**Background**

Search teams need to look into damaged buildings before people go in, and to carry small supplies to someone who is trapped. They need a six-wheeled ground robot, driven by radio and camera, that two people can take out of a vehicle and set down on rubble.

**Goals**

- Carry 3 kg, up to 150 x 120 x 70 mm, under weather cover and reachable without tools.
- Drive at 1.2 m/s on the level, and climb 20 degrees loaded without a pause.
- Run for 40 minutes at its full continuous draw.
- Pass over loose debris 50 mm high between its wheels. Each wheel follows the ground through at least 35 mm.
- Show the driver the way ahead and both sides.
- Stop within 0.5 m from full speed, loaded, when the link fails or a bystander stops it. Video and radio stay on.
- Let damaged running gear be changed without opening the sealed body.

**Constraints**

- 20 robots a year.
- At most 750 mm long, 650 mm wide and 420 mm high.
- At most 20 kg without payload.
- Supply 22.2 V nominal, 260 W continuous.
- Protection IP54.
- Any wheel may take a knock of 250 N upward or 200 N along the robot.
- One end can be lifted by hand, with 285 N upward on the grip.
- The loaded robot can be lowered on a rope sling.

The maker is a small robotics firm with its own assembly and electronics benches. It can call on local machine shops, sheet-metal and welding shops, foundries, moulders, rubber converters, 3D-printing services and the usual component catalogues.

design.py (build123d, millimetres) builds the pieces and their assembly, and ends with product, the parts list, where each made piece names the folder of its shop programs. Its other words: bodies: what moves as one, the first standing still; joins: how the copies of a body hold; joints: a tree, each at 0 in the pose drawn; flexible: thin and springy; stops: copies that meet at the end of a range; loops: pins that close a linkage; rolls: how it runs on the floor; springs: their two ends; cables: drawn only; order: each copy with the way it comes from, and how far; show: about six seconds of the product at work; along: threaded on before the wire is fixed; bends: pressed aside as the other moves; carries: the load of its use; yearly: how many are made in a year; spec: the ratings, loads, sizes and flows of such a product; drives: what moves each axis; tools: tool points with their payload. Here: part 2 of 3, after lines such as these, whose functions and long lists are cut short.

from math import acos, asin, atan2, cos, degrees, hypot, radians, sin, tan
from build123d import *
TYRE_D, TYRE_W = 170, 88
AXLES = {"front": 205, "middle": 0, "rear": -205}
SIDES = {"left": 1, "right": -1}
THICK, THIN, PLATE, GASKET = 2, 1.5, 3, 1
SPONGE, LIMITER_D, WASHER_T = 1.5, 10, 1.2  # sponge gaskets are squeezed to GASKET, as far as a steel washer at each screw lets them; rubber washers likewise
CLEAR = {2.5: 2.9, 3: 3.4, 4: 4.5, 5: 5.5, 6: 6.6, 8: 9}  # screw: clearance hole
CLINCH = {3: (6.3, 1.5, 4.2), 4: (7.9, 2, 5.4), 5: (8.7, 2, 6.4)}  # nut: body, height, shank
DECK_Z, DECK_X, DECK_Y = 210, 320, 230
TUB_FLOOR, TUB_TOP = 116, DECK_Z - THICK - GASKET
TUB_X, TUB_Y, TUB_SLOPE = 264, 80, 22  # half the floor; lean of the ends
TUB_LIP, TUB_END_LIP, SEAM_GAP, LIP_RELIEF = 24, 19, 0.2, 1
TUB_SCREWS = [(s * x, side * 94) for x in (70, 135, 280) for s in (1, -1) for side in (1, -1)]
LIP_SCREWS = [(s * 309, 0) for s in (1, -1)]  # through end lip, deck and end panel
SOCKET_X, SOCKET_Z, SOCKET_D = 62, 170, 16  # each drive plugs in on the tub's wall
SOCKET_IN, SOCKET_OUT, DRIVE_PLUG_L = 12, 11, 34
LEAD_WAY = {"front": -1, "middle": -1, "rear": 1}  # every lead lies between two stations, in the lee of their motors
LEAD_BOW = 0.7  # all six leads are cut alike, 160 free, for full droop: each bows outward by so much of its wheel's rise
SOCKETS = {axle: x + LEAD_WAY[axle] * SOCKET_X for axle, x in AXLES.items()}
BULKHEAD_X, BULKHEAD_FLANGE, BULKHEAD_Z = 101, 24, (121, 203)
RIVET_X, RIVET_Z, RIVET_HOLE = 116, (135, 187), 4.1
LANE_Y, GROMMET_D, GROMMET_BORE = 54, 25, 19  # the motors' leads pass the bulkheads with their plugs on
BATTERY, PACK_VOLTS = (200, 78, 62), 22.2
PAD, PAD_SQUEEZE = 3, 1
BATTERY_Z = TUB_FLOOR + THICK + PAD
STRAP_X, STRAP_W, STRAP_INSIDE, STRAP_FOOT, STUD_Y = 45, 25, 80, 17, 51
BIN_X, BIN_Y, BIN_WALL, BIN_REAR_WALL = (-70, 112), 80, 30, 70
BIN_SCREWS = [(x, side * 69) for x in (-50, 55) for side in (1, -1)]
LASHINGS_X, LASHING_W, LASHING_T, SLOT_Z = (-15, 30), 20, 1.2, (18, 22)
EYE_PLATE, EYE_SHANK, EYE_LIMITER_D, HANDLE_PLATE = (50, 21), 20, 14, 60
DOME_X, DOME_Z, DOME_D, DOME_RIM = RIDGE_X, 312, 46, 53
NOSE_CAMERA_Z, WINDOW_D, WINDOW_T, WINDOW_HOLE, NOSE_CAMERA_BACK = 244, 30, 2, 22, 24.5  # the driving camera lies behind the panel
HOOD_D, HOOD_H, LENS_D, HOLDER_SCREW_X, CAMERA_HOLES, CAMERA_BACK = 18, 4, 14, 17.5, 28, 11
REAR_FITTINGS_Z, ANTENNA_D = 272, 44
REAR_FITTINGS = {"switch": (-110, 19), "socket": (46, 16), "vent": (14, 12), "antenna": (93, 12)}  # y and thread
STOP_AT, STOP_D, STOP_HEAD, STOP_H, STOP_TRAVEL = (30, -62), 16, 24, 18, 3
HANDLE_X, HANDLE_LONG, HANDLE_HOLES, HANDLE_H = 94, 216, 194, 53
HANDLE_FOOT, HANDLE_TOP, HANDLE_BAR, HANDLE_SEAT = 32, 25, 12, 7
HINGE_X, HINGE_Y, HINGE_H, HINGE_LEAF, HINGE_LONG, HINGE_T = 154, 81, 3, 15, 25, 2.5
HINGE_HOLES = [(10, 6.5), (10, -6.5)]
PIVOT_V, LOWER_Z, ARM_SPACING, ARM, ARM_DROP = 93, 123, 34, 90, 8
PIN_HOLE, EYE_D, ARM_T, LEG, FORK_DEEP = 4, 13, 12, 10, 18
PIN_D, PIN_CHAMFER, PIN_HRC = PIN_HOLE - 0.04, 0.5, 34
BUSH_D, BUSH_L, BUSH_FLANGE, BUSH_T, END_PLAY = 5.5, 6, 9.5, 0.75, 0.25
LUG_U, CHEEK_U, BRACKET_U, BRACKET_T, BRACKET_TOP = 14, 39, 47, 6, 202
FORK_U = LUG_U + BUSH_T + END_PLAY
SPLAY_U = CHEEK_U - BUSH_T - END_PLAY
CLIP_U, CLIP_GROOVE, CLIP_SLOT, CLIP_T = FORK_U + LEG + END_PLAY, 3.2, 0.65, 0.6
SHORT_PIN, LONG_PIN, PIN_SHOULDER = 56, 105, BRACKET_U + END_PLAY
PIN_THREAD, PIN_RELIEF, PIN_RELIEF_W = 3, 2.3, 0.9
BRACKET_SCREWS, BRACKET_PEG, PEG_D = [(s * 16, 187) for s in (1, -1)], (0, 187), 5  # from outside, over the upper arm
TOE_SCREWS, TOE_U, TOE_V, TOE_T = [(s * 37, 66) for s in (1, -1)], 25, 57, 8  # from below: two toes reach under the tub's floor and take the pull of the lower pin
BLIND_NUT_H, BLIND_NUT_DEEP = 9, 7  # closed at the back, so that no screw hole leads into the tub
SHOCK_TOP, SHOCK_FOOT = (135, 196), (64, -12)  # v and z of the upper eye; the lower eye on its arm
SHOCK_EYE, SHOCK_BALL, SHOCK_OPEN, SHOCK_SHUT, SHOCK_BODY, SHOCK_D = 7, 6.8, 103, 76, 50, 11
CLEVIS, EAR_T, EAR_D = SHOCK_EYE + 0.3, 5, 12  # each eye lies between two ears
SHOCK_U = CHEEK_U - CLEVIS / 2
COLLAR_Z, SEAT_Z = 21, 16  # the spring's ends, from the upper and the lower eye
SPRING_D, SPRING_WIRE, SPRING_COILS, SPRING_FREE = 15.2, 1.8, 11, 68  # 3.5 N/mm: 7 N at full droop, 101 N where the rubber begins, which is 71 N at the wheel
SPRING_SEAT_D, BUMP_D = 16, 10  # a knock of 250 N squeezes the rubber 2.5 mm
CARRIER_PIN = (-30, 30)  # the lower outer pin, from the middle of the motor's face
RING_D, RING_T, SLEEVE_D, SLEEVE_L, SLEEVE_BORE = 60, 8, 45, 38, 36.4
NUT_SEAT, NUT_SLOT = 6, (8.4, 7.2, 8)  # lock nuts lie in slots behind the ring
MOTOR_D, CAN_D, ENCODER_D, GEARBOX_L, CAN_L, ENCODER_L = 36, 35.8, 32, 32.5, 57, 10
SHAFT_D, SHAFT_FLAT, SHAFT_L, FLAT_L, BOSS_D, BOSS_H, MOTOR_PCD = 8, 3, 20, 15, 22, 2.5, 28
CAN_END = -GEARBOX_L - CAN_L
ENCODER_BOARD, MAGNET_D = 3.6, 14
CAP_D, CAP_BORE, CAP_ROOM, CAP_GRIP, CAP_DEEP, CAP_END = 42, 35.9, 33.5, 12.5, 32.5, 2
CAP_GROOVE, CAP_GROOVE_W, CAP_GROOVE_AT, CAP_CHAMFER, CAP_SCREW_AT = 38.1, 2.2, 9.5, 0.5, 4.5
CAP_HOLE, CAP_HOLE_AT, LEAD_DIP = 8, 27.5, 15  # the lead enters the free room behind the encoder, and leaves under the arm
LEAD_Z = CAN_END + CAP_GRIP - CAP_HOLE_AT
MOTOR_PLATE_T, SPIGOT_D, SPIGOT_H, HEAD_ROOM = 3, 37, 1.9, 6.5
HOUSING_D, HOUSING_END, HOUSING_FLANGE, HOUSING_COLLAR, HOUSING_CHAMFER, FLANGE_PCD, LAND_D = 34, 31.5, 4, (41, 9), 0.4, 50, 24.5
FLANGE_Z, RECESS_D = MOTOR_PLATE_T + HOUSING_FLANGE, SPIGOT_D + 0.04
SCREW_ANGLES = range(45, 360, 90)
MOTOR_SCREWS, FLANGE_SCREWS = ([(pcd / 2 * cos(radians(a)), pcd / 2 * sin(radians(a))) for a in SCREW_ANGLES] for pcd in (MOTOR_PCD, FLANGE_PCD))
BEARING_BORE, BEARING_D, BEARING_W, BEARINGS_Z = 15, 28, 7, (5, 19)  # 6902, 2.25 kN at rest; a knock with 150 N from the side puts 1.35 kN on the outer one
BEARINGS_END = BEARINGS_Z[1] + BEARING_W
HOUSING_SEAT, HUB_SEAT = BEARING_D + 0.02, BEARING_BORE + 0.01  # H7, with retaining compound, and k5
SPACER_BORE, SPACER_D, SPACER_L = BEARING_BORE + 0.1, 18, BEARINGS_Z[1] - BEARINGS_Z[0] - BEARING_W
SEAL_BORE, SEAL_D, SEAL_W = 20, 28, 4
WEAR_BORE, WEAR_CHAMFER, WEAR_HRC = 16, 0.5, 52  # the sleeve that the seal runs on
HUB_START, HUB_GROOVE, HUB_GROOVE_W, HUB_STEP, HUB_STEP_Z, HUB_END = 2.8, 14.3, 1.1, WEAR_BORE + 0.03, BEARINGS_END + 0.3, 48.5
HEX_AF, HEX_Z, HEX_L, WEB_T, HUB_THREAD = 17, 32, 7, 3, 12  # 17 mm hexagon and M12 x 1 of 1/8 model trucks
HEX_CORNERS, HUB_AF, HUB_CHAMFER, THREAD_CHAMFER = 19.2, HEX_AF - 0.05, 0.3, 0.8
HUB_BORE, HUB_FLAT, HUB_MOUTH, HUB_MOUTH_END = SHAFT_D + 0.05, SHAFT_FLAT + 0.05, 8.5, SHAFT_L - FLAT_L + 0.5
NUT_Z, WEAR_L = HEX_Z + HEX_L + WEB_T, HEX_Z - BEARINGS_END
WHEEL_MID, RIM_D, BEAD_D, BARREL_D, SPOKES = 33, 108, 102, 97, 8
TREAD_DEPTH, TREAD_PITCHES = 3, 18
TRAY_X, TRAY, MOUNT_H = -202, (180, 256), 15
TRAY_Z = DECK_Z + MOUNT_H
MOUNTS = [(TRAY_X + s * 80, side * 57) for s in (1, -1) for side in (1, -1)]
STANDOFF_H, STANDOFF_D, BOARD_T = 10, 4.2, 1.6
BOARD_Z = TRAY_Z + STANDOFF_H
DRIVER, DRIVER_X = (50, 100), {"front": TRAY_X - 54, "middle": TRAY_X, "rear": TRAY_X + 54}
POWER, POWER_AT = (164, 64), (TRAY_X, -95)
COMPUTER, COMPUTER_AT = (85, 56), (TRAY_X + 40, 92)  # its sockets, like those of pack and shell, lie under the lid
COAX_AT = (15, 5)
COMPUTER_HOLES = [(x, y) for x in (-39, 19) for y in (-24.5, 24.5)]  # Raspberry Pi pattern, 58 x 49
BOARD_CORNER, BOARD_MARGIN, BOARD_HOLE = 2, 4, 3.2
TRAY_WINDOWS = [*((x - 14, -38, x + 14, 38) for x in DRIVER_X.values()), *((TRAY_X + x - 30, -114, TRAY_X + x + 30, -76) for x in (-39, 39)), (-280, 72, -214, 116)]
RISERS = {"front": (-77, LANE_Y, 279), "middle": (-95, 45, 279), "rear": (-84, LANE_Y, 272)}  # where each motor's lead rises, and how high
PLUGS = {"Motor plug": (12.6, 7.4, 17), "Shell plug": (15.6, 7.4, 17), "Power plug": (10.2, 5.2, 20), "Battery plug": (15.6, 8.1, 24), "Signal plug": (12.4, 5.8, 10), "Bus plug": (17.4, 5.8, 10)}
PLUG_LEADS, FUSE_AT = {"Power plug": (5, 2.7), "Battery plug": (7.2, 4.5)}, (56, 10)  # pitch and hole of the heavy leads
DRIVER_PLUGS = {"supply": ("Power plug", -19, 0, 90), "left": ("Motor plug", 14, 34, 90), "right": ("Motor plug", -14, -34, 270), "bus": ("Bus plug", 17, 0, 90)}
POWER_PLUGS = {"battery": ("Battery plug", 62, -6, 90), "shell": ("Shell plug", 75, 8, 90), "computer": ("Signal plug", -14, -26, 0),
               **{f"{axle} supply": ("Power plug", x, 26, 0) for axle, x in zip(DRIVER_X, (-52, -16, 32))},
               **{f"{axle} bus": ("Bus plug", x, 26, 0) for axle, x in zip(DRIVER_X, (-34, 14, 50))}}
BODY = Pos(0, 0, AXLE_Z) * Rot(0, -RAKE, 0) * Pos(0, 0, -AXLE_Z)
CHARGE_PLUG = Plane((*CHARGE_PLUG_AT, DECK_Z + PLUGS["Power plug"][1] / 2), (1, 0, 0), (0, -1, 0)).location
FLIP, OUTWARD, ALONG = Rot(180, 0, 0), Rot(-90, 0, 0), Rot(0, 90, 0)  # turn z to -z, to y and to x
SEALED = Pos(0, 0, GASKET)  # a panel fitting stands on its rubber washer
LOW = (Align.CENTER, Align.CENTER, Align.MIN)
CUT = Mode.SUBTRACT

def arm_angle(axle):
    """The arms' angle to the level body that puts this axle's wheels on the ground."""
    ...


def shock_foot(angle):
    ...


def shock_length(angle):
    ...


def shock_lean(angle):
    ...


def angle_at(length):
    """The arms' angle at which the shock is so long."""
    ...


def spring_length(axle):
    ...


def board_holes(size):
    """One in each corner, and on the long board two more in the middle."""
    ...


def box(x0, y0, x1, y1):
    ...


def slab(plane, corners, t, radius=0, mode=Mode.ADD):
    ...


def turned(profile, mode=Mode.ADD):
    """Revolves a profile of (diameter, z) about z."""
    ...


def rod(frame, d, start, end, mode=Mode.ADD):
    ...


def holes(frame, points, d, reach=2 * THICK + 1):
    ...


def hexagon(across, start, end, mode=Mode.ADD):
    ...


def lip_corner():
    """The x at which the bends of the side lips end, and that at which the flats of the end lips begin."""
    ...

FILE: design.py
def make_short_pin():
    x, d, c = SHORT_PIN / 2, PIN_D, PIN_CHAMFER
    half = [(d, CLIP_U), (CLIP_GROOVE, CLIP_U), (CLIP_GROOVE, CLIP_U + CLIP_SLOT), (d, CLIP_U + CLIP_SLOT), (d, x - c), (d - 2 * c, x), (0, x)]
    with BuildPart() as pin:
        turned(half + [(a, -z) for a, z in half[::-1]])
    return pin.part


def make_long_pin():
    """Its M3 nuts are tightened against shoulders, so that they can't draw the cheeks onto the arms."""
    x, c, relief = LONG_PIN / 2, PIN_CHAMFER, PIN_SHOULDER + PIN_RELIEF_W
    half = [(PIN_D, PIN_SHOULDER), (PIN_RELIEF, PIN_SHOULDER), (PIN_RELIEF, relief), (PIN_THREAD, relief), (PIN_THREAD, x - c), (PIN_THREAD - 2 * c, x), (0, x)]
    with BuildPart() as pin:
        turned(half + [(a, -z) for a, z in half[::-1]])
    return pin.part


def make_spring(axle):
    with BuildPart() as spring:
        with BuildSketch():
            Circle(SPRING_D / 2)
            Circle(SPRING_D / 2 - SPRING_WIRE, mode=CUT)
        extrude(amount=spring_length(axle))
    return spring.part


def make_front_spring():
    return make_spring("front")


def make_middle_spring():
    return make_spring("middle")


def make_rear_spring():
    return make_spring("rear")


# ---- Wheel drive
def make_motor_plate():
    """Centres the gearmotor by its boss, and the housing by a spigot, which also keeps the inner bearing in."""
    c, t, top = HOUSING_CHAMFER, MOTOR_PLATE_T, MOTOR_PLATE_T + SPIGOT_H
    with BuildPart() as plate:
        turned([(BOSS_D + 2 * c, 0), (RING_D - 2 * c, 0), (RING_D, c), (RING_D, t - c), (RING_D - 2 * c, t), (SPIGOT_D, t), (SPIGOT_D, top - c), (SPIGOT_D - 2 * c, top),
                (LAND_D, top), (LAND_D, t), (BOSS_D, t), (BOSS_D, c)])
        holes(Pos(), MOTOR_SCREWS, CLEAR[3])
        holes(Pos(), FLANGE_SCREWS, CLEAR[4])
        for at in MOTOR_SCREWS:
            rod(Pos(at), HEAD_ROOM, t, top, CUT)
    return plate.part


def make_housing():
    """The bearings slide in from the motor's side, and the seal is pressed in from the wheel's, each up to the land between them."""
    c, t, floor, (collar, collar_z), seal = HOUSING_CHAMFER, MOTOR_PLATE_T, BEARINGS_Z[0], HOUSING_COLLAR, HOUSING_END - SEAL_W
    with BuildPart() as housing:
        turned([(RECESS_D + 2 * c, t), (RING_D - 2 * c, t), (RING_D, t + c), (RING_D, FLANGE_Z - c), (RING_D - 2 * c, FLANGE_Z), (collar, FLANGE_Z), (collar, collar_z - c), (collar - 2 * c, collar_z),
                (HOUSING_D, collar_z), (HOUSING_D, HOUSING_END - c), (HOUSING_D - 2 * c, HOUSING_END), (SEAL_D + 2 * c, HOUSING_END), (SEAL_D, HOUSING_END - c), (SEAL_D, seal), (LAND_D, seal),
                (LAND_D, BEARINGS_END), (HOUSING_SEAT, BEARINGS_END), (HOUSING_SEAT, floor + c), (HOUSING_SEAT + 2 * c, floor), (RECESS_D, floor), (RECESS_D, t + c)])
        holes(Pos(0, 0, t), FLANGE_SCREWS, CLEAR[4])
    return housing.part


def make_bearing_spacer():
    return tube(SPACER_BORE, SPACER_D, 0, SPACER_L)


def make_wear_sleeve():  # hardened and plunge ground for the seal's lips
    c = WEAR_CHAMFER
    with BuildPart() as sleeve:
        turned([(WEAR_BORE, 0), (SEAL_BORE - 2 * c, 0), (SEAL_BORE, c), (SEAL_BORE, WEAR_L - c), (SEAL_BORE - 2 * c, WEAR_L), (WEAR_BORE + c, WEAR_L), (WEAR_BORE, WEAR_L - c / 2)])
    return sleeve.part


def hub_bore(start, mode):
    """Broached to the shaft's flat."""
    with BuildSketch(Plane.XY.offset(start)) as section:
        Circle(HUB_BORE / 2)
        with Locations((HUB_FLAT + SHAFT_D / 2, 0)):
            Rectangle(SHAFT_D, SHAFT_D, mode=CUT)
    extrude(section.sketch, amount=HUB_END - start, mode=mode)


def make_hub_sealant():  # closes the bore, which would lead water past the lip seal
    with BuildPart() as sealant:
        hub_bore(HUB_END - 6, Mode.ADD)
    return sealant.part


def make_hub():
    c, inner = HUB_CHAMFER, BEARINGS_Z[0]
    groove, top = inner - HUB_GROOVE_W, HEX_Z + HEX_L
    with BuildPart() as hub:
        turned([(0, HUB_START), (HUB_SEAT - 2 * c, HUB_START), (HUB_SEAT, HUB_START + c), (HUB_SEAT, groove), (HUB_GROOVE, groove), (HUB_GROOVE, inner), (HUB_SEAT, inner),
                (HUB_SEAT, HUB_STEP_Z), (HUB_STEP, HUB_STEP_Z + 1), (HUB_STEP, HEX_Z), (HEX_CORNERS, HEX_Z), (HEX_CORNERS, top - 1), (HEX_CORNERS - 2, top),
                (HUB_THREAD, top), (HUB_THREAD, HUB_END - THREAD_CHAMFER), (HUB_THREAD - 2 * THREAD_CHAMFER, HUB_END), (0, HUB_END)])
        hexagon(HUB_AF, HUB_START, HUB_END, Mode.INTERSECT)
        hub_bore(HUB_START, CUT)
        rod(Pos(), HUB_MOUTH, HUB_START, HUB_MOUTH_END, CUT)  # clears the round of the shaft
    return hub.part


def make_motor_cap():  # z = 0 is its mouth
    c, long, w = CAP_CHAMFER, CAP_DEEP + CAP_END, CAP_GROOVE_W / 2
    with BuildPart() as cap:
        turned([(0, -long), (CAP_D - 2 * c, -long), (CAP_D, c - long), (CAP_D, -c), (CAP_D - 2 * c, 0), (CAP_BORE + 2 * c, 0), (CAP_BORE, -1), (CAP_BORE, w - CAP_GROOVE_AT),
                (CAP_GROOVE, w - CAP_GROOVE_AT), (CAP_GROOVE, -w - CAP_GROOVE_AT), (CAP_BORE, -w - CAP_GROOVE_AT), (CAP_BORE, -CAP_GRIP), (CAP_ROOM, -CAP_GRIP), (CAP_ROOM, -CAP_DEEP), (0, -CAP_DEEP)])
        rod(Pos(0, 0, -CAP_HOLE_AT) * ALONG, CAP_HOLE, 0, CAP_D, CUT)
        rod(Pos(0, 0, -CAP_SCREW_AT) * ALONG, 3, -CAP_D, 0, CUT)  # M3
    return cap.part


# ---- Electronics
def board_places():
    """Every board's standoffs on the tray: the thread and the place."""
    spots = [(3, (x + a, b)) for x in DRIVER_X.values() for a, b in board_holes(DRIVER)]
    spots += [(3, (POWER_AT[0] + a, POWER_AT[1] + b)) for a, b in board_holes(POWER)]
    return spots + [(2.5, (COMPUTER_AT[0] + a, COMPUTER_AT[1] + b)) for a, b in COMPUTER_HOLES]


def make_tray():
    with BuildPart() as tray:
        slab(Plane.XY, box(TRAY_X - TRAY[0] / 2, -TRAY[1] / 2, TRAY_X + TRAY[0] / 2, TRAY[1] / 2), THICK, 6)
        holes(Pos(), MOUNTS, CLEAR[4])
        for window in TRAY_WINDOWS:
            slab(Plane.XY, box(*window), THICK, 6, CUT)
        holes(Pos(), [at for _, at in board_places()], STANDOFF_D)
    return tray.part


def bare_board(size, plugs):
    with BuildSketch() as outline:
        RectangleRounded(*size, BOARD_CORNER)
    extrude(outline.sketch, amount=BOARD_T)
    holes(Pos(), board_holes(size), BOARD_HOLE)
    for name, x, y, turn in plugs.values():
        if name in PLUG_LEADS:
            pitch, d = PLUG_LEADS[name]
            holes(Pos(x, y) * Rot(0, 0, turn), [(-pitch / 2, 0), (pitch / 2, 0)], d)


def make_driver_board():
    with BuildPart() as board:
        bare_board(DRIVER, DRIVER_PLUGS)
    return board.part


def make_power_board():
    with BuildPart() as board:
        bare_board(POWER, POWER_PLUGS)
        holes(Pos(FUSE_AT), [(0, -1.2)], 2.4)  # the fuse holder's peg
    return board.part


# ---- Bought: wheels
TYRE_ROOM = [(BEAD_D, -37), (128, -40.5), (144, -37), (153, -29), (158, 0), (153, 29), (144, 37), (128, 40.5), (BEAD_D, 37)]
TREAD_BLOCKS = [[(-9, 1), (5, 1), (10, 7), (6, 13), (-4, 13), (-5, 7)], [(-9, 16), (3, 15), (9, 20), (7, 27), (-3, 27), (-9, 23)], [(-9, 31), (8, 31), (10, 40), (-8, 40)]]


def make_tyre():
    crown, pitch, w = TYRE_D / 2, 360 / TREAD_PITCHES, TYRE_W / 2
    with BuildSketch(Plane.XZ) as tread:  # the blocks' tops
        with BuildLine():
            for s in (1, -1):
                Polyline((crown - 13, 0), (crown - 13, s * (w - 2)), (crown - 10, s * (w - 2)))
                ThreePointArc((crown - 10, s * (w - 2)), (crown - 5, s * 36.5), (crown - 2.5, s * 29))
            ThreePointArc((crown - 2.5, 29), (crown, 0), (crown - 2.5, -29))
        make_face()
    with BuildSketch(Plane.XZ) as carcass:
        with BuildLine():
            root = crown - TREAD_DEPTH
            for s in (1, -1):
                Polyline((BEAD_D / 2, s * 37), (BEAD_D / 2, s * (w - 3)), (RIM_D / 2, s * (w - 3)), (RIM_D / 2, s * (w - 1)))
                ThreePointArc((RIM_D / 2, s * (w - 1)), (62, s * w), (72, s * (w - 2.5)))
                ThreePointArc((72, s * (w - 2.5)), (root - 5, s * 36.5), (root - 2.5, s * 29))
            ThreePointArc((root - 2.5, 29), (root, 0), (root - 2.5, -29))
            Polyline(*[(d / 2, z) for d, z in TYRE_ROOM])
        make_face()
    with BuildPart() as blocks:  # one pitch of the tread: three staggered blocks on each side
        for s in (1, -1):
            for row, block in enumerate(TREAD_BLOCKS):
                across = Plane(Rot(0, 0, pitch * (row / 2 + s / 4) + 3) * Plane.YZ.offset(crown - 14).location)
                slab(across, [(a, s * b) for a, b in block], 16)
                if row == 2:
                    slab(across.offset(8), box(-3, s * 33, 3, s * 36), 8, mode=CUT)
        revolve(tread.sketch, Axis.Z, mode=Mode.INTERSECT)
        turned([(d + 2, z) for d, z in TYRE_ROOM], CUT)
    with BuildPart() as tyre:
        revolve(carcass.sketch, Axis.Z)
        add([blocks.part.rotate(Axis.Z, k * pitch, transform=True) for k in range(TREAD_PITCHES)])
    return tyre.part


def make_tyre_insert():
    with BuildPart() as insert:
        turned(TYRE_ROOM)
    return insert.part


def make_rim():
    back, front, w = WHEEL_MID - TYRE_W / 2 + 1, WHEEL_MID + TYRE_W / 2 - 1, 3.5
    with BuildPart() as rim:
        turned([(HUB_THREAD + 0.2, HEX_Z), (25, HEX_Z), (25, NUT_Z - 7), (BARREL_D, NUT_Z + 3), (BARREL_D, NUT_Z + 9), (25, NUT_Z), (HUB_THREAD + 0.2, NUT_Z)])
        with BuildSketch(Plane.XY.offset(HEX_Z)):  # eight split spokes
            with PolarLocations(31.5, SPOKES):
                RectangleRounded(30, 2 * w, 2)
            with PolarLocations(0, SPOKES, 180 / SPOKES):
                Polygon((22, 0), (46, -10), (46, 10), align=None)
        extrude(amount=30, mode=CUT)
        turned([(BARREL_D, back), (RIM_D, back), (RIM_D, back + 2), (BEAD_D, back + 2), (BEAD_D, front - 2), (RIM_D, front - 2), (RIM_D, front), (BEAD_D, front), (BARREL_D, front - 6)])
        hexagon(HEX_AF + 0.05, HEX_Z, HEX_Z + HEX_L, CUT)
    return rim.part


def make_wheel_nut():
    with BuildPart() as nut:
        turned([(0, 0), (21, 0), (21, 1.5), (19, 2.5), (19, 6), (16, 7.5), (10, 7.5), (8, 9), (0, 9)])
        with BuildSketch(Plane.XY.offset(2.5)):
            Circle(12)
            RegularPolygon(HEX_AF / 2, 6, major_radius=False, mode=CUT)
        extrude(amount=6, mode=CUT)
        rod(Pos(), HUB_THREAD, 0, 7, CUT)
        rod(Pos(), 6, 7, 9, CUT)  # the hub's end shows in its middle
    return nut.part


# ---- Bought: drive and suspension
def make_gearmotor():
    with BuildPart() as motor:
        turned([(0, BOSS_H), (BOSS_D - 0.05, BOSS_H), (BOSS_D - 0.05, 0), (MOTOR_D - 0.8, 0), (MOTOR_D, -0.4), (MOTOR_D, -GEARBOX_L), (CAN_D, -GEARBOX_L), (CAN_D, CAN_END + 0.6),
                (CAN_D - 1.2, CAN_END), (ENCODER_D, CAN_END), (ENCODER_D, CAN_END - ENCODER_BOARD), (MAGNET_D, CAN_END - ENCODER_BOARD), (MAGNET_D, CAN_END - ENCODER_L), (0, CAN_END - ENCODER_L)])
        rod(Pos(), SHAFT_D + 0.1, -7, BOSS_H, CUT)
        with Locations(*MOTOR_SCREWS):
            Cylinder(1.5, 14, mode=CUT)
    return motor.part


def make_gearmotor_shaft():
    with BuildPart() as shaft:
        rod(Pos(), SHAFT_D, -7, SHAFT_L)
        chamfer(shaft.edges().group_by(Axis.Z)[-1], 0.4)
        slab(Plane.XY.offset(SHAFT_L - FLAT_L), box(SHAFT_FLAT, -SHAFT_D, SHAFT_D, SHAFT_D), FLAT_L, mode=CUT)
    return shaft.part


def tube(inside, outside, start, end):
    with BuildPart() as ring:
        turned(box(inside, start, outside, end))
    return ring.part


def make_bearing_inner():
    return tube(BEARING_BORE, 19.2, 0, BEARING_W)


def make_bearing_outer():
    with BuildPart() as ring:
        turned([(19.3, 0.3), (23.8, 0.3), (23.8, 0), (BEARING_D, 0), (BEARING_D, BEARING_W), (23.8, BEARING_W), (23.8, BEARING_W - 0.3), (19.3, BEARING_W - 0.3)])
    return ring.part


def make_shaft_seal():  # the sealing lip, and outside it a lip against dust
    d, w = SEAL_BORE, SEAL_W
    with BuildPart() as seal:
        turned([(SEAL_D, 0), (SEAL_D, w), (d + 1.5, w), (d - 0.1, w - 0.2), (d + 1.2, w - 1.2), (d - 0.3, 1), (d + 1, 0.4), (d + 3, w - 1.2), (SEAL_D - 2.5, w - 1.2), (SEAL_D - 2.5, 0)])
    return seal.part


def make_circlip():
    with BuildPart() as clip:
        with BuildSketch():
            with Locations((0, 0.45)):
                Circle(HUB_GROOVE / 2 + 1.75)
            with Locations((0, -HUB_GROOVE / 2 - 1.1)):
                RectangleRounded(10, 3.6, 1)
            Circle(HUB_GROOVE / 2, mode=CUT)
            Rectangle(3.3, 12, align=(Align.CENTER, Align.MAX), mode=CUT)
        extrude(amount=1)
    return clip.part


def make_o_ring():
    with BuildPart() as ring:
        Torus((35.5 + 1.5) / 2, 0.75)
    return ring.part


def make_lead_sleeve():
    with BuildPart() as sleeve:
        turned([(6, -4), (CAP_HOLE - 0.8, -4), (CAP_HOLE - 0.1, -3), (CAP_HOLE - 0.1, 0), (11, 0), (7.5, 10), (6, 10)])
    return sleeve.part


def make_bush():  # sold oversize, and drawn as pressed in; its flange is trapped
    with BuildPart() as bush:
        low = BUSH_T - BUSH_L
        turned([(PIN_HOLE, low), (BUSH_D - 0.5, low), (BUSH_D, low + 0.5), (BUSH_D, 0), (BUSH_FLANGE, 0), (BUSH_FLANGE, BUSH_T), (PIN_HOLE, BUSH_T)])
    return bush.part


def make_e_clip():
    with BuildPart() as clip:
        with BuildSketch():
            Circle(3.5)
            Circle(CLIP_GROOVE / 2, mode=CUT)
            Rectangle(4, 2.7, align=(Align.MIN, Align.CENTER), mode=CUT)
        extrude(amount=CLIP_T)
    return clip.part


def shock_eye():
    rod(ALONG, 9.5, -2, 2)
    Sphere(SHOCK_BALL / 2 + 0.05, mode=CUT)


def make_shock_ball():
    with BuildPart() as ball:
        Sphere(SHOCK_BALL / 2)
        rod(Pos(), 4.6, -SHOCK_EYE / 2, SHOCK_EYE / 2)
        rod(Pos(), 3.1, -SHOCK_EYE / 2, SHOCK_EYE / 2, CUT)
    return ball.part


def make_shock_body():
    """Cap, cylinder and preload collar, below the upper eye."""
    with BuildPart() as body:
        turned([(0, -4), (3.8, -4), (3.8, -7.5), (13, -8.5), (13, -14), (SHOCK_D, -14), (SHOCK_D, 3 - COLLAR_Z), (SPRING_SEAT_D, 3 - COLLAR_Z), (SPRING_SEAT_D, -COLLAR_Z), (SHOCK_D, -COLLAR_Z), (SHOCK_D, 1 - SHOCK_BODY), (SHOCK_D - 2, -SHOCK_BODY),
                (3.06, -SHOCK_BODY), (3.06, 5 - SHOCK_BODY), (8.6, 5 - SHOCK_BODY), (8.6, -10), (0, -10)])
        shock_eye()
    return body.part


def make_shock_rod():
    """Rod end, rod and piston, above the lower eye."""
    piston = SHOCK_OPEN - SHOCK_BODY + 5
    with BuildPart() as piston_rod:
        turned([(0, 4), (3.8, 4), (3.8, 9), (6, 11), (6, SEAT_Z - 2), (3, SEAT_Z - 2), (3, piston), (8.5, piston), (8.5, piston + 3), (0, piston + 3)])
        shock_eye()
    return piston_rod.part


def make_spring_seat():
    with BuildPart() as seat:
        turned([(3, SEAT_Z - 2), (SPRING_SEAT_D, SEAT_Z - 2), (SPRING_SEAT_D, SEAT_Z), (SHOCK_D, SEAT_Z), (SHOCK_D, SEAT_Z + 2), (3, SEAT_Z + 2)])
        slab(Plane.XY.offset(SEAT_Z - 2), box(-1.5, -SPRING_SEAT_D, 1.5, 0), 4, mode=CUT)  # slips on from the side
    return seat.part


def make_bump_rubber():
    return tube(3, BUMP_D, SEAT_Z + 2, SHOCK_SHUT - SHOCK_BODY)


# ---- Bought: fittings
def make_handle():
    y, lean = HANDLE_LONG / 2, 5
    with BuildPart() as handle:
        with BuildSketch(Plane.YZ.offset(-HANDLE_FOOT / 2)) as arch:
            half = [(y - 30, HANDLE_H - HANDLE_BAR), (y - 26, 0), (y, 0), (y - lean, HANDLE_H)]
            Polygon(*half, *[(-a, b) for a, b in half[::-1]], align=None)
            fillet([v for v in arch.vertices() if v.Y > 1], 7)
        extrude(amount=HANDLE_FOOT)
        slab(Plane.XZ.offset(-y), [(-HANDLE_FOOT / 2, 0), (HANDLE_FOOT / 2, 0), (HANDLE_TOP / 2, HANDLE_H), (-HANDLE_TOP / 2, HANDLE_H)], HANDLE_LONG, mode=Mode.INTERSECT)
        fillet([e for e in handle.edges() if abs(e.center().X) > 5 and e.center().Z > 1], 2.5)
        for s in (1, -1):  # a pocket in each end takes the screw
            at = Pos(0, s * HANDLE_HOLES / 2)
            slab(Plane.XY.offset(22), box(-9, s * (HANDLE_HOLES / 2 - 8), 9, s * (y + 4)), HANDLE_H, 2, CUT)
            rod(at, 12, HANDLE_SEAT, HANDLE_H, CUT)
            rod(at, CLEAR[6], 0, HANDLE_SEAT, CUT)
    return handle.part


def hinge_leaf(knuckles):
    """A leaf toward +x of the hinge's axis, y."""
    axis = Pos(0, 0, HINGE_H) * OUTWARD
    slab(Plane.XY, box(HINGE_H + 0.3, -HINGE_LONG / 2, HINGE_LEAF, HINGE_LONG / 2), HINGE_T, 2)
    for start, end in knuckles:
        rod(axis, 2 * HINGE_H - 0.4, start, end)
        slab(Plane.XY.offset(0.2), box(0, start, HINGE_H + 3, end), HINGE_T - 0.2)
    holes(Pos(), HINGE_HOLES, CLEAR[3])
    return axis


def make_hinge_base():
    with BuildPart() as leaf:
        axis = hinge_leaf([(-HINGE_LONG / 2, -5.1), (5.1, HINGE_LONG / 2)])
        rod(axis, 2.5, -HINGE_LONG / 2, HINGE_LONG / 2)
    return leaf.part


def make_hinge_flap():
    with BuildPart() as leaf:
        axis = hinge_leaf([(-5, 5)])
        rod(axis, 2.6, -5, 5, CUT)
    return leaf.part


def make_eye_bolt():  # the eye of DIN 580 M8, on a long shank
    with BuildPart() as bolt:
        turned([(0, -EYE_SHANK), (6.5, -EYE_SHANK), (8, 0.75 - EYE_SHANK), (8, 0), (20, 0), (20, 2.7), (4.5, 6), (0, 6)])
        with Locations(Pos(0, 0, 18) * OUTWARD):
            Torus(14, 4)
    return bolt.part


def make_dome():
    with BuildPart() as glass:
        Sphere(DOME_D / 2, arc_size1=0, align=LOW)
        rod(Pos(), DOME_RIM, 0, 1.5)
        Sphere(DOME_D / 2 - 1.5, mode=CUT)
    return glass.part


def make_nose_window():
    with BuildPart() as glass:
        rod(Pos(), WINDOW_D, -WINDOW_T, 0)
    return glass.part


def make_camera():  # z = 0 is the board's front
    with BuildPart() as camera:
        slab(Plane.XY.offset(-BOARD_T), box(-16, -16, 16, 16), BOARD_T, 2)
        turned([(0, 0), (LENS_D, 0), (LENS_D, 19), (LENS_D - 2, 20), (6, 21.5), (0, 22)])
        slab(Plane.XY.offset(-BOARD_T - 5), box(-5, -2.5, 5, 2.5), 5)
        with GridLocations(CAMERA_HOLES, CAMERA_HOLES, 2, 2):
            Cylinder(1.2, 2 * BOARD_T, mode=CUT)
    return camera.part


def switch_body(collar, collar_h, thread, deep, stem):
    with BuildPart() as body:
        turned([(0, -deep), (thread - 1, -deep), (thread - 1, -10), (thread, -10), (thread, 0), (collar, 0), (collar, collar_h - 0.8), (collar - 1.6, collar_h), (stem, collar_h), (stem, -6), (0, -6)])
        with Locations((0, 0, -deep - 2.5)):
            with GridLocations(6, 6, 2, 2):
                Box(2.8, 0.5, 5)  # solder tabs
    return body.part


def make_stop_body():
    return switch_body(20, 5, STOP_D, 22, 13.1)


def make_stop_head():
    with BuildPart() as head:
        rod(Pos(), STOP_HEAD, 5 + STOP_TRAVEL, STOP_H)
        fillet(head.edges().group_by(Axis.Z)[-1], 2)
        chamfer(head.edges().group_by(Axis.Z)[0], 1.5)
        rod(Pos(), 13, -2, 5 + STOP_TRAVEL)
    return head.part


def make_main_switch():
    return switch_body(22, 2, REAR_FITTINGS["switch"][1], 28, 14.1)


def make_switch_button():
    with BuildPart() as button:
        rod(Pos(), 14, -4, 1.8)
        chamfer(button.edges(), 0.4)
    return button.part


def make_charge_socket():
    with BuildPart() as socket:
        turned([(0, -14), (16, -14), (16, 0), (19, 0), (19, 2), (16, 2), (16, 8), (13.2, 8), (13.2, -3), (11, -3), (11, 6), (0, 6)])
        with PolarLocations(3.2, 3):
            Cylinder(1, 6, align=LOW, mode=CUT)
    return socket.part


def make_vent():
    with BuildPart() as vent:
        hexagon(17, 0, 4)
        turned([(7, -9), (12, -9), (12, 4), (16, 4), (14, 7), (0, 7), (0, 5), (7, 5)])
        rod(Pos(), 7, 0, 5, CUT)
    return vent.part


def make_antenna():
    with BuildPart() as antenna:
        rod(Pos(), ANTENNA_D, 0, 14)
        fillet(antenna.edges().group_by(Axis.Z)[-1], 6)
        rod(Pos(), 12, -12, 0)
    return antenna.part


def make_antenna_gasket():
    return tube(REAR_FITTINGS["antenna"][1], ANTENNA_D, 0, SPONGE)

def make_drive_socket():  # z = 0 is the face that seals inside the wall
    with BuildPart() as socket:
        hexagon(19, -4, 0)
        rod(Pos(), 13, -SOCKET_IN, -4)
        rod(Pos(), SOCKET_D, 0, SOCKET_OUT)
        rod(Pos(), 12, SOCKET_OUT - 8, SOCKET_OUT, CUT)
    return socket.part


def make_drive_plug():  # z = 0 is the socket's mouth
    with BuildPart() as plug:
        turned([(0, -7), (11, -7), (12, -6.5), (12, 0), (15, 0), (15, 9), (13, 9), (13, 24), (8, DRIVE_PLUG_L), (0, DRIVE_PLUG_L)])
    return plug.part


def make_lashing():
    y, t = BIN_Y, LASHING_T
    with BuildPart() as strap:
        section = Plane.YZ.offset(-LASHING_W / 2)
        slab(section, box(-y - t, SLOT_Z[1] - t, y + t, BIN_WALL + t), LASHING_W, t)
        slab(section, box(-y, SLOT_Z[1], y, BIN_WALL), LASHING_W, mode=CUT)
    return strap.part


def make_sealing_washer(d):
    return tube(d, d + 3, 0, WASHER_T)


def make_grommet():
    with BuildPart() as grommet:
        d = GROMMET_D
        turned([(GROMMET_BORE, 2), (d + 5, 2), (d + 5, 0), (d, 0), (d, -THICK), (d + 2, -THICK), (d - 1, -THICK - 2), (GROMMET_BORE, -THICK - 2)])
    return grommet.part


def make_cable_clip():
    with BuildPart() as clip:
        slab(Plane.XY, box(-10, -12, 10, 12), 2.5, 2)
        slab(Plane.YZ.offset(-5), box(-9.5, 2, 9.5, 8), 10, 1.5)
        slab(Plane.YZ.offset(-5), box(-7.5, 2.5, 7.5, 6.5), 10, mode=CUT)
    return clip.part


def make_battery():
    with BuildPart() as pack:
        Box(*BATTERY, align=LOW)
        fillet(pack.edges(), 3)
    return pack.part


def make_computer():
    with BuildPart() as computer:
        x, y = COMPUTER[0] / 2, COMPUTER[1] / 2
        slab(Plane.XY, box(-x, -y, x, y), BOARD_T, 3)
        top = Plane.XY.offset(BOARD_T)
        for at in (-18, 0, 18):  # USB and network sockets
            slab(top, box(x - 16, at - 7, x + 2, at + 7), 15)
        slab(top, box(-35, -27, 15, -22), 8)  # header
        rod(top.location * Pos(COAX_AT), 6, 0, 8)  # the antenna's socket
        slab(top, box(-28, -14, 4, 16), 3)  # heat sink
        for fin in range(-28, 4, 5):
            slab(top, box(fin, -14, fin + 2, 16), 12)
        holes(Pos(), COMPUTER_HOLES, 2.7)
    return computer.part


def make_plug(name):  # a keyed plug in its socket, as one piece: only the socket is soldered to a board
    long, wide, high = PLUGS[name]
    with BuildPart() as plug:
        slab(Plane.XY, box(-long / 2, -wide / 2, long / 2, wide / 2), 0.6 * high, 0.6)
        slab(Plane.XY, box(0.6 - long / 2, 0.6 - wide / 2, long / 2 - 0.6, wide / 2 - 0.6), high, 0.6)
        slab(Plane.XY.offset(0.4 * high), box(-1.5, 0, 1.5, wide / 2 + 0.8), 0.5 * high)
    return plug.part


def make_mount_foot():
    with BuildPart() as foot:
        turned([(0, -10), (3, -10), (4, -9.5), (4, 0), (14.4, 0), (14.4, 1.5), (0, 1.5)])
    return foot.part


def make_mount_rubber():
    with BuildPart() as rubber:
        rod(Pos(), 15, 1.5, MOUNT_H - 1.5)
        rod(Pos(), 6.3, MOUNT_H - 6, MOUNT_H, CUT)
    return rubber.part


def make_mount_top():
    with BuildPart() as top:
        turned([(0, MOUNT_H - 6), (6.3, MOUNT_H - 6), (6.3, MOUNT_H - 1.5), (14.4, MOUNT_H - 1.5), (14.4, MOUNT_H), (4, MOUNT_H), (4, MOUNT_H - 5), (0, MOUNT_H - 5)])
    return top.part


# ---- Bought: fasteners
def make_button_screw(d, long):
    head, high, key = {3: (5.7, 1.65, 2), 4: (7.6, 2.2, 2.5), 5: (9.5, 2.75, 3)}[d]
    with BuildPart() as screw:
        with BuildSketch(Plane.XZ):
            with BuildLine():
                Polyline((0.2 * head, high), (0, high), (0, -long), (0.38 * d, -long), (d / 2, 0.12 * d - long), (d / 2, 0), (head / 2, 0), (head / 2, 0.15 * high))
                ThreePointArc((head / 2, 0.15 * high), (0.38 * head, 0.65 * high), (0.2 * head, high))
            make_face()
        revolve(axis=Axis.Z)
        hexagon(key, 0.3 * high, high, CUT)
    return screw.part


def make_cap_screw(d, long):
    head, key = {2.5: (4.5, 2), 3: (5.5, 2.5), 6: (10, 5)}[d]
    with BuildPart() as screw:
        turned([(0, -long), (0.76 * d, -long), (d, 0.12 * d - long), (d, 0), (head, 0), (head, 0.9 * d), (0.9 * head, d), (0, d)])
        hexagon(key, 0.45 * d, d, CUT)
    return screw.part


def make_set_screw():  # M3 x 3
    with BuildPart() as screw:
        turned([(0, -3), (2.3, -3), (3, -2.65), (3, 0), (0, 0)])
        hexagon(1.5, -1.2, 0, CUT)
    return screw.part


def make_tapping_screw():  # 2.2 x 6.5
    with BuildPart() as screw:
        turned([(0, -6.5), (0.4, -6.5), (2.2, -4.7), (2.2, 0), (4.2, 0), (4.2, 1.05), (2.8, 1.8), (0, 1.8)])
    return screw.part


def make_nut(d, across, high, ring=0):
    with BuildPart() as nut:
        hexagon(across, 0, high)
        if ring:
            turned([(d, high), (0.94 * across, high), (0.8 * across, high + ring), (d, high + ring)])
        rod(Pos(), d, 0, high, CUT)
    return nut.part


def make_clinch_nut(d):
    body, high, shank = CLINCH[d]
    with BuildPart() as nut:
        turned([(d, -0.9), (shank, -0.9), (shank, 0), (body, 0), (body, high), (d, high)])
    return nut.part


def make_blind_nut():  # M5; the sheet flows into an undercut of its shank, which is drawn at the hole's size
    body, _, shank = CLINCH[5]
    with BuildPart() as nut:
        turned([(5, -0.9), (shank, -0.9), (shank, 0), (body, 0), (body, 2), (7, 3), (7, BLIND_NUT_H), (0, BLIND_NUT_H), (0, BLIND_NUT_DEEP), (5, BLIND_NUT_DEEP)])
    return nut.part


def make_stud():  # M4 x 10
    with BuildPart() as stud:
        turned([(0, 0), (4, 0), (4, 9.5), (3.1, 10), (0, 10)])
    return stud.part


def make_rivet():  # 4 x 4, as set
    with BuildPart() as rivet:
        turned([(0, 2.4), (3.6, 1.9), (6, 0.9), (7, 0), (4, 0), (4, -4), (7, -4), (6, -4.9), (3.6, -5.9), (0, -6.4)])
    return rivet.part


# ---- Where each copy stands, what it moves with, and when it goes in
places, spots, bodies, joins = {}, {}, {"frame": []}, []
joints, loops, stops, springs, drives, cables = [], [], [], [], [], []


def fit(name, place, body="frame", join=None):
    """Adds a copy at a place on the level body, and gives its name. join: another copy and how they are joined."""
    places.setdefault(name, []).append(BODY * place)
    copy = f"{name}-{len(places[name])}"
    spots[copy] = place
    bodies.setdefault(body, []).append(copy)
    if join:
        joins.append([copy, *join])
    return copy


def point(frame, at=(0, 0, 0)):
    return [round(v, 3) for v in (BODY * frame * Pos(at)).position]


def way(frame, along=(0, 0, 1)):
    return [round(v, 6) for v in ((BODY * frame * Pos(along)).position - (BODY * frame).position).normalized()]


def put(copies, travel=30, frame=None, along=(0, 0, 1)):
    """One step: the copies come in along an axis of frame, or of the first copy."""
    copies = [copies] if isinstance(copies, str) else list(copies)
    return {"put": copies, "from": way(spots[copies[0]] if frame is None else frame, along), "travel": travel}


def each(copies, travel=20, along=(0, 0, 1)):
    """Steps for fasteners: each comes in along its own axis, and those that point the same way share a step."""
    ways = {}
    for copy in copies:
        ways.setdefault(tuple(round(v, 3) + 0 for v in way(spots[copy], along)), []).append(copy)
    return [put(same, travel, along=along) for same in ways.values()]


def tuck(copy, travel, *moves):
    """A step for a nut in a corner: off its screw, then by these moves on the level body."""
    path = [Vector(way(spots[copy])) * travel, *(Vector(way(Pos(), move)) * Vector(move).length for move in moves)]
    return {"put": [copy], "path": [[round(v, 4) for v in move] for move in path]}


def slotted(nut):
    """A step for a nut that drops into a slot from its side."""
    return {"put": [nut], "path": [[round(20 * v, 4) for v in way(spots[nut], (1, 0, 0))]]}


def poured(copies):
    return {"put": [copies] if isinstance(copies, str) else copies, "in_place": "poured"}


def group(name, first, *steps):
    return {"group": name, "steps": [{"put": [first] if isinstance(first, str) else first}, *steps]}


def behind(place, grip):
    """The seat of a nut, at the far side of a stack."""
    return place * Pos(0, 0, -grip) * FLIP


def screwed(screw, d, seats, grip, sheet, body="frame"):
    """Screws, and the clinch nuts that are pressed into sheet for them."""
    return [fit(screw, p, body) for p in seats], [fit(f"M{d} clinch nut", behind(p, grip), body, (sheet, "press")) for p in seats]


def hinge(name, on, moves, frame, axis=(1, 0, 0), **more):
    joints.append({"name": name, "type": "hinge", "on": on, "moves": moves, "at": point(frame), "axis": way(frame, axis), **more})


def run(corners, d):
    """A cable's way on the frame: straight between the corners, and round each with a radius of 3.3 diameters."""
    corners = [Vector(c) for c in corners]
    ways = [(b - a).normalized() for a, b in zip(corners, corners[1:])]
    marks = [(corners[0], ways[0])]
    for corner, before, after in zip(corners[1:], ways, ways[1:]):
        back = 3.3 * d * tan(radians(before.get_angle(after) / 2))
        marks += [(corner - before * back, before), (corner + after * back, after)]
    marks.append((corners[-1], ways[-1]))
    marks = [m for m, last in zip(marks, [None] + marks) if not last or (m[0] - last[0]).length > 2]
    return [["frame", point(Pos(), at), way(Pos(), along)] for at, along in marks]


def cable(name, d, colour, corners, start=()):
    cables.append({"name": name, "d": d, "finish": f"{colour} rubber", "through": [*start, *run(corners, d)]})


def station(axle, side):
    """One wheel with its drive, arms and shock. Gives the steps that build it aside, and those that bolt it on and mount the wheel."""
    hand, angle, name = SIDES[side], arm_angle(axle), f"{axle} {side}"
    lower, upper, carrier, wheel, shock, piston = (f"{name} {part}" for part in ("lower arm", "upper arm", "carrier", "wheel", "shock", "shock rod"))
    base, leave = Pos(AXLES[axle], 0, 0) * Rot(0, 0, 90 - 90 * hand), LEAD_WAY[axle] * hand
    low_in, high_in = (base * Pos(0, PIVOT_V, z) for z in (LOWER_Z, LOWER_Z + ARM_SPACING))
    reach = Pos(0, ARM * cos(radians(angle)), ARM * sin(radians(angle)))
    low_out, high_out, swing = low_in * reach, high_in * reach, Rot(angle, 0, 0)
    face = low_out * Pos(0, -CARRIER_PIN[0], -CARRIER_PIN[1])
    axle_line, ends = face * OUTWARD, (ALONG, Rot(0, -90, 0))

    # Gearmotor, bearing housing and hub
    housing = fit("Bearing housing", axle_line, carrier)
    hub = fit("Hub", axle_line, wheel)
    bung = fit("Hub sealant", axle_line, wheel, (hub, "glue"))
    wear = fit("Wear sleeve", axle_line * Pos(0, 0, BEARINGS_END), wheel, (hub, "press"))
    rings = [[fit("Bearing outer ring", axle_line * Pos(0, 0, z), carrier, (housing, "glue")), fit("Bearing inner ring", axle_line * Pos(0, 0, z), wheel, (hub, "press"))] for z in BEARINGS_Z]
    spacer = fit("Bearing spacer", axle_line * Pos(0, 0, BEARINGS_Z[0] + BEARING_W), wheel)
    seal = fit("Shaft seal", axle_line * Pos(0, 0, HOUSING_END - SEAL_W), carrier, (housing, "press"))
    circlip = fit("Circlip", axle_line * Pos(0, 0, BEARINGS_Z[0] - 1), wheel, (hub, "snap"))
    motor = [fit("Gearmotor", axle_line, carrier), fit("Gearmotor shaft", axle_line, wheel)]
    plate = fit("Motor plate", axle_line, carrier)  # with liquid gasket on both faces
    motor_screws = [fit("Motor screw", axle_line * Pos(*at, MOTOR_PLATE_T), carrier) for at in MOTOR_SCREWS]
    upright = fit("Motor carrier", face, carrier)
    round_flange = [axle_line * Rot(0, 0, a) * Pos(FLANGE_PCD / 2, 0, FLANGE_Z) for a in SCREW_ANGLES]
    flange_screws = [fit("Flange screw", at, carrier) for at in round_flange]
    flange_nuts = [fit("M4 lock nut", behind(at, FLANGE_Z + NUT_SEAT), carrier) for at in round_flange]
    mouth = axle_line * Pos(0, 0, CAN_END + CAP_GRIP) * Rot(0, 0, 90 - (90 - LEAD_DIP) * leave)
    cap = fit("Motor cap", mouth, carrier)
    cap_screw = fit("Set screw", mouth * Pos(-CAN_D / 2 - 3, 0, -CAP_SCREW_AT) * Rot(0, -90, 0), carrier)
    o_ring = fit("O-ring", mouth * Pos(0, 0, -CAP_GROOVE_AT), carrier)
    outlet = mouth * Pos(CAP_D / 2, 0, -CAP_HOLE_AT) * ALONG
    sleeve = fit("Lead sleeve", outlet, carrier, (cap, "glue"))  # the lead is potted in it; its cores are soldered to the encoder's board, and their slack coils up behind the magnet as the cap goes on

    # Bracket, arms and pins
    bracket = fit("Suspension bracket", base)
    doubler = fit("Doubler", base * Pos(0, TUB_Y - THICK, 0) * Rot(90, 0, 0), join=("Tub-1", "glue"))
    high_seats = [base * Pos(u, TUB_Y + BRACKET_T, z) * OUTWARD for u, z in BRACKET_SCREWS]
    low_seats = [base * Pos(u, v, TUB_FLOOR - TOE_T) * FLIP for u, v in TOE_SCREWS]
    bolts = [fit("Bracket screw", at) for at in high_seats + low_seats]
    high_nuts = [fit("Blind nut", behind(at, BRACKET_T + 2 * THICK), join=(doubler, "press")) for at in high_seats]
    low_nuts = [fit("Blind nut", behind(at, TOE_T + THICK), join=("Tub-1", "press")) for at in low_seats]
    lower_arm, upper_arm = fit("Lower arm", low_in * swing, lower), fit("Upper arm", high_in * swing, upper)
    lower_bushes = [fit("Bush", at, lower, (lower_arm, "press")) for end in ends for at in (low_in * end * Pos(0, 0, SPLAY_U), low_out * end * Pos(0, 0, FORK_U) * FLIP)]
    upper_bushes = [fit("Bush", pivot * end * Pos(0, 0, FORK_U) * FLIP, upper, (upper_arm, "press")) for pivot in (high_in, high_out) for end in ends]
    pins = [fit("Short pin", pivot * ALONG, carrier) for pivot in (low_out, high_out)]
    clips = [fit("E-clip", pivot * end * Pos(0, 0, CLIP_U), carrier, (pin, "snap")) for pivot, pin in zip((low_out, high_out), pins) for end in ends]
    long_pins = [fit("Long pin", pivot * ALONG) for pivot in (low_in, high_in)]
    pin_nuts = [fit("M3 lock nut", pivot * end * Pos(0, 0, PIN_SHOULDER)) for pivot in (low_in, high_in) for end in ends]

    # Coil-over shock, ahead of the hub
    v, z = shock_foot(angle)
    lean, ahead, length = Rot(shock_lean(angle), 0, 0), Rot(0, 90 * hand, 0), shock_length(angle)
    top, foot = base * Pos(hand * SHOCK_U, *SHOCK_TOP) * lean, base * Pos(hand * SHOCK_U, v, z) * lean
    damper = [fit("Shock body", top, shock), fit("Shock rod", foot, piston), fit("Bump rubber", foot, piston), fit("Shock ball", top * ALONG), fit("Shock ball", foot * ALONG, lower)]
    seat = fit("Spring seat", foot, piston)
    spring = fit(f"{axle.title()} spring", foot * Pos(0, 0, SEAT_Z), piston)
    grip = EAR_T + CLEVIS + BRACKET_U - CHEEK_U
    shock_seats = [(top * ahead * Pos(0, 0, BRACKET_U - SHOCK_U), "frame"), (foot * ahead * Pos(0, 0, CLEVIS / 2 + EAR_T), lower)]
    shock_bolts = [fit("Shock bolt", at, body) for at, body in shock_seats]
    shock_nuts = [fit("M3 lock nut", behind(at, grip), body) for at, body in shock_seats]

    # Wheel
    tyre = [fit("Rim", axle_line, wheel), fit("Tyre", axle_line * Pos(0, 0, WHEEL_MID), wheel), fit("Tyre insert", axle_line * Pos(0, 0, WHEEL_MID), wheel)]
    wheel_nut = fit("Wheel nut", axle_line * Pos(0, 0, NUT_Z), wheel)

    droop, bump = round(angle_at(SHOCK_OPEN) - angle, 2), round(angle_at(SHOCK_SHUT) - angle, 2)
    hinge(f"{name} suspension", "frame", lower, low_in, range=[droop, bump], lifted=True, holds_by="load")
    hinge(f"{name} carrier pin", lower, carrier, low_out, range=[-bump, -droop])
    hinge(f"{name} upper pin", "frame", upper, high_in, range=[droop, bump])
    hinge(f"{name} shock eye", "frame", shock, top)
    joints.append({"name": f"{name} damper", "type": "slide", "on": shock, "moves": piston, "at": point(foot), "axis": way(foot), "range": [round(length - SHOCK_OPEN, 2), round(length - SHOCK_SHUT, 2)]})
    hinge(wheel, carrier, wheel, axle_line, (0, 0, hand))
    loops.extend([{"between": [upper, carrier], "at": point(high_out), "axis": way(base, (1, 0, 0))}, {"between": [piston, lower], "at": point(foot), "axis": way(base, (1, 0, 0))}])
    stops.extend([{"joint": f"{name} suspension", "at": droop, "between": [damper[1], damper[0]]}, {"joint": f"{name} suspension", "at": bump, "between": [damper[2], damper[0]]}])
    springs.append({"copy": spring, "from": [piston, point(foot, (0, 0, SEAT_Z))], "to": [shock, point(top, (0, 0, -COLLAR_Z))]})
    drives.append({"joint": wheel, "by": motor, "rated": 1.6, "peak": 5, "speed": 940})  # 157 rpm on the pack's 22.2 V: 1.4 m/s

    # The motor's lead: a slack loop from the cap to a plug on the tub's wall
    wall = Pos(SOCKETS[axle], hand * (TUB_Y - THICK), SOCKET_Z) * Rot(-90 * hand, 0, 0)
    inlet = wall * SEALED.inverse()
    washer, socket, socket_nut = fit(f"M{SOCKET_D} sealing washer", wall * Pos(0, 0, -WASHER_T)), fit("Drive socket", inlet), fit("M16 panel nut", wall * Pos(0, 0, THICK))
    plug = fit("Drive plug", inlet * Pos(0, 0, SOCKET_OUT))
    tail, room = (inlet * Pos(0, 0, SOCKET_OUT + DRIVE_PLUG_L)).position, mouth * Pos(0, 0, -CAP_HOLE_AT)
    on = lambda frame, at, along: [carrier, point(frame, at), way(frame, along)]
    bow = LEAD_BOW * ARM * (sin(radians(angle)) - sin(radians(arm_angle("front"))))
    loop = [on(room, (10, 0, 0), (1, 0, 0)), on(outlet, (0, 0, 10), (0, 0, 1)), on(face, (leave * SOCKET_X, LEAD_Z + 28 + bow / 2, 3), (0, 0.8, 0.6))]
    turn = tail + Vector(0, hand * (20 + bow), 0)
    cable(f"{name} motor lead", 6, "black", [turn - Vector(0, 0, 25), turn, tail], loop)
    pads = -(MAGNET_D + ENCODER_D) / 4, 0, CAP_HOLE_AT - CAP_GRIP - ENCODER_BOARD
    cables.append({"name": f"{name} motor cores", "d": 3, "finish": "red rubber", "through": [on(room, (10, 0, 0), (-1, 0, 0)), on(room, (0, 0, 0), (-1, 0, 0)), on(room, pads, (0, 0, 1))]})

    # The socket's own lead: along the tub, up through the hatch and over to its driver, with its plug on
    start, header = (inlet * Pos(0, 0, -SOCKET_IN)).position, driver_plug(axle, side)
    (x, y, high), near = RISERS[axle], RISERS["middle"][1]
    inside = {"front": [(BULKHEAD_X + 6, y, SOCKET_Z), (BULKHEAD_X - 20, y, SOCKET_Z), (0, y, 195), (x, y, 195)], "middle": [(x, y, SOCKET_Z)], "rear": [(-BULKHEAD_X - 6, y, SOCKET_Z), (x, y, SOCKET_Z)]}[axle]
    over = [(x, y, high), (min(header.X + 36, x - 22), y, high), (header.X, abs(header.Y), high)]
    cable(f"{name} socket lead", 5, "black", [start, *((a, hand * b, c) for a, b, c in [(start.X, near, SOCKET_Z), *inside, *over]), header])

    inward = (0, 0, -1)
    build = [
        group(f"{name} cap", cap, {"put": [o_ring], "in_place": "opened"}, put(sleeve)),  # the O-ring is folded into its groove
        # Each bearing is pressed on by its inner ring; the hub then slides into the housing as one
        group(f"{name} hub", hub, put(wear, 40, along=inward), put(rings[1], 30, along=inward), put(spacer, 30, along=inward), put(rings[0], 20, along=inward), put(circlip, 20, along=inward), poured(bung)),
        group(f"{name} motor", plate, put(motor, 30, along=inward), *each(motor_screws)),
        group(f"{name} drive", housing, put(f"@{name} hub", 50, axle_line, inward), put(seal, 30), put(f"@{name} motor", 30, axle_line, inward)),
        group(f"{name} doubler", doubler, *each(high_nuts, 10)),
        group(f"{name} upper arm", upper_arm, *each(upper_bushes, 8)),
        group(f"{name} shock", damper, put(spring, 80, along=(0, 0, -1)), put(seat, 20, along=(0, 1, 0))),
        group(f"{name} lower arm", lower_arm, *each(lower_bushes, 8), put(f"@{name} shock", 30, foot), put(shock_bolts[1], 25), tuck(shock_nuts[1], 6, (0, 0, -30))),
        group(f"{name} station", upright, *(slotted(nut) for nut in flange_nuts), put(f"@{name} drive", 120, axle_line), *each(flange_screws, 50), put(f"@{name} cap", 40, axle_line, (0, 0, -1)), put(cap_screw, 10),
              put(f"@{name} lower arm", 100, base, (0, 0, 1)), put(pins[0], 60), put(f"@{name} upper arm", 40, base), put(pins[1], 60), put(bracket, 60, base, (0, -1, 0)),
              put(long_pins, 110), *each(pin_nuts), *each(clips, 10, (-1, 0, 0)), put(shock_bolts[0], 25), tuck(shock_nuts[0], 6, (0, 0, 40)))]
    in_tub = [*each(low_nuts), put(f"@{name} doubler", 20, wall, inward), put(washer, 20, along=inward), put(socket, 30, along=inward), put(socket_nut)]
    return build, in_tub, [put(f"@{name} station", 40, base, (0, 1, 0)), *each(bolts), put(plug, 20)], [put(tyre, 70), put(wheel_nut, 60)], [wheel, tyre[1]]


def plug_place(at, entry):
    name, x, y, turn = entry
    return Pos(at[0] + x, at[1] + y, BOARD_Z + BOARD_T) * Rot(0, 0, turn)


def plug_top(at, entry, pin=0):
    return (plug_place(at, entry) * Pos(pin, 0, PLUGS[entry[0]][2])).position


def driver_plug(axle, which, pin=0):
    return plug_top((DRIVER_X[axle], 0), DRIVER_PLUGS[which], pin)


def power_plug(which, pin=0):
    return plug_top(POWER_AT, POWER_PLUGS[which], pin)


def arch(start, end, z):
    return [start, (start.X, start.Y, z), (end.X, end.Y, z), end]


def chassis():
    """Tub, bulkheads, stations, battery and deck."""
    tub = fit("Tub", Pos())
    tub_screws, tub_nuts = screwed("Deck screw", 5, [Pos(*at, DECK_Z) for at in TUB_SCREWS], 2 * THICK + GASKET, tub)
    stud_seats = [Pos(s * STRAP_X, side * STUD_Y, TUB_FLOOR) for s in (1, -1) for side in (1, -1)]
    studs = [fit("Stud", at, join=(tub, "press")) for at in stud_seats]
    bulkheads = [fit("Bulkhead", Rot(0, 0, turn)) for turn in (0, 180)]
    lead_ways = [fit("Grommet", Rot(0, 0, turn) * Pos(BULKHEAD_X + THICK, s * LANE_Y, SOCKET_Z) * ALONG) for turn in (0, 180) for s in (1, -1)]
    rivets = [fit("Rivet", Rot(0, 0, turn) * Pos(s * RIVET_X, TUB_Y, z) * OUTWARD) for turn in (0, 180) for s in (1, -1) for z in RIVET_Z]
    corner = (sum(lip_corner()) + LIP_RELIEF) / 2, TUB_Y + (THICK + LIP_RELIEF) / 2
    sealant = [fit("Tub sealant", Pos(s * corner[0], side * corner[1], TUB_TOP - 2 * THICK), join=(tub, "glue")) for s in (1, -1) for side in (1, -1)]
    stations = [station(axle, side) for axle in AXLES for side in SIDES]

    floor = TUB_FLOOR + THICK
    pad, battery = fit("Battery pad", Pos(0, 0, floor), join=(tub, "glue")), fit("Battery", Pos(0, 0, BATTERY_Z))
    straps = [fit("Battery strap", Pos(s * STRAP_X, 0, floor)) for s in (1, -1)]
    strap_pads = [fit("Strap pad", Pos(s * STRAP_X, 0, BATTERY_Z + BATTERY[2] - PAD_SQUEEZE), join=(strap, "glue")) for s, strap in zip((1, -1), straps)]
    strap_nuts = [fit("M4 lock nut", at * Pos(0, 0, THICK + THIN)) for at in stud_seats]

    gasket, deck = fit("Tub gasket", Pos(0, 0, TUB_TOP)), fit("Deck", Pos())
    limiters = [fit("Limiter", Pos(*at, TUB_TOP)) for at in TUB_SCREWS + LIP_SCREWS]
    charge_plug = fit("Power plug", CHARGE_PLUG, join=(deck, "glue"))  # the pack's half is stuck down; the shell's half pulls out of it
    mount_nuts = [fit("M4 clinch nut", behind(Pos(*at, DECK_Z), THICK), join=(deck, "press")) for at in MOUNTS]

    tray = fit("Payload tray", Pos(0, 0, DECK_Z))
    tray_screws, tray_nuts = screwed("M4 screw", 4, [Pos(*at, DECK_Z + THIN) for at in BIN_SCREWS], THIN + THICK, deck)
    lashings = [fit("Lashing strap", Pos(x, 0, DECK_Z), join=(tray, "linked")) for x in LASHINGS_X]
    steps = [*(step for s in stations for step in s[0]), group("deck", deck, *each(mount_nuts + tray_nuts), put(charge_plug, 30, Pos())),
             {"put": [tub]}, poured(sealant), *each(tub_nuts), *each(studs, along=(0, 0, -1)), put(bulkheads, 100), *each(lead_ways), *each(rivets),
             *(step for k in (1, 2) for s in stations for step in s[k]), put(pad, 100), put(battery, 100), put(strap_pads, 40), put(straps, 100), *each(strap_nuts, 100),
             put(gasket), put(limiters), put("@deck", 60, Pos()), *each(tub_screws), put(tray, 40), *each(tray_screws, 40), {"put": lashings, "in_place": "threaded"}]
    return steps, [step for s in stations for step in s[3]], [s[4] for s in stations]


def electronics():
    """The tray on its rubber mounts, with three drivers, the power board and the computer."""
    mounts = [[fit(f"Mount {part}", Pos(*at, DECK_Z)) for part in ("foot", "rubber", "top")] for at in MOUNTS]
    tray = fit("Tray", Pos(0, 0, TRAY_Z))
    standoffs = [fit(f"M{d} standoff", Pos(*at, TRAY_Z), join=(tray, "press")) for d, at in board_places()]
    screws = [fit("Board screw" if d == 3 else "Computer screw", Pos(*at, BOARD_Z + BOARD_T)) for d, at in board_places()]
    groups = []
    for name, at, plugs in [*(("Driver board", (x, 0), DRIVER_PLUGS) for x in DRIVER_X.values()), ("Power board", POWER_AT, POWER_PLUGS)]:
        board = fit(name, Pos(*at, BOARD_Z))
        groups.append(group(board, board, put([fit(entry[0], plug_place(at, entry), join=(board, "solder")) for entry in plugs.values()])))
    computer = fit("Computer", Pos(*COMPUTER_AT, BOARD_Z))
    tray_screws = [fit("Tray screw", Pos(*at, TRAY_Z + THICK)) for at in MOUNTS]
    return [*groups, group("tray", tray, *each(standoffs, along=(0, 0, -1)), *(put("@" + g["group"], 40, Pos()) for g in groups), put(computer), *each(screws)),
            *(put(mount) for mount in mounts), put("@tray", 40, Pos()), *each(tray_screws)]


def camera(frame, panel, nose=False):
    """A camera behind a panel whose outer face is frame: under a dome, or in the nose behind a flat window. Gives the steps that fit it."""
    inside, inward = frame * Pos(0, 0, -THIN), (0, 0, -1)
    holder = fit("Nose holder" if nose else "Camera holder", inside)
    board = inside * Pos(0, 0, -(NOSE_CAMERA_BACK if nose else CAMERA_BACK))
    module = fit("Camera", board)
    inner = [fit("Camera screw", behind(board * at, BOARD_T)) for at in GridLocations(CAMERA_HOLES, CAMERA_HOLES, 2, 2).local_locations]
    outer = [fit("Camera screw", frame * Pos(s * HOLDER_SCREW_X, 0)) for s in (1, -1)]
    steps = [put(holder, 40, along=inward), *each(outer), put(module, 40, along=inward), *each(inner)]
    if nose:
        return [put(fit("Nose window", inside, join=(panel, "glue")), along=inward), *steps]
    return [*steps, put(fit("Dome", frame, join=(panel, "glue")))]
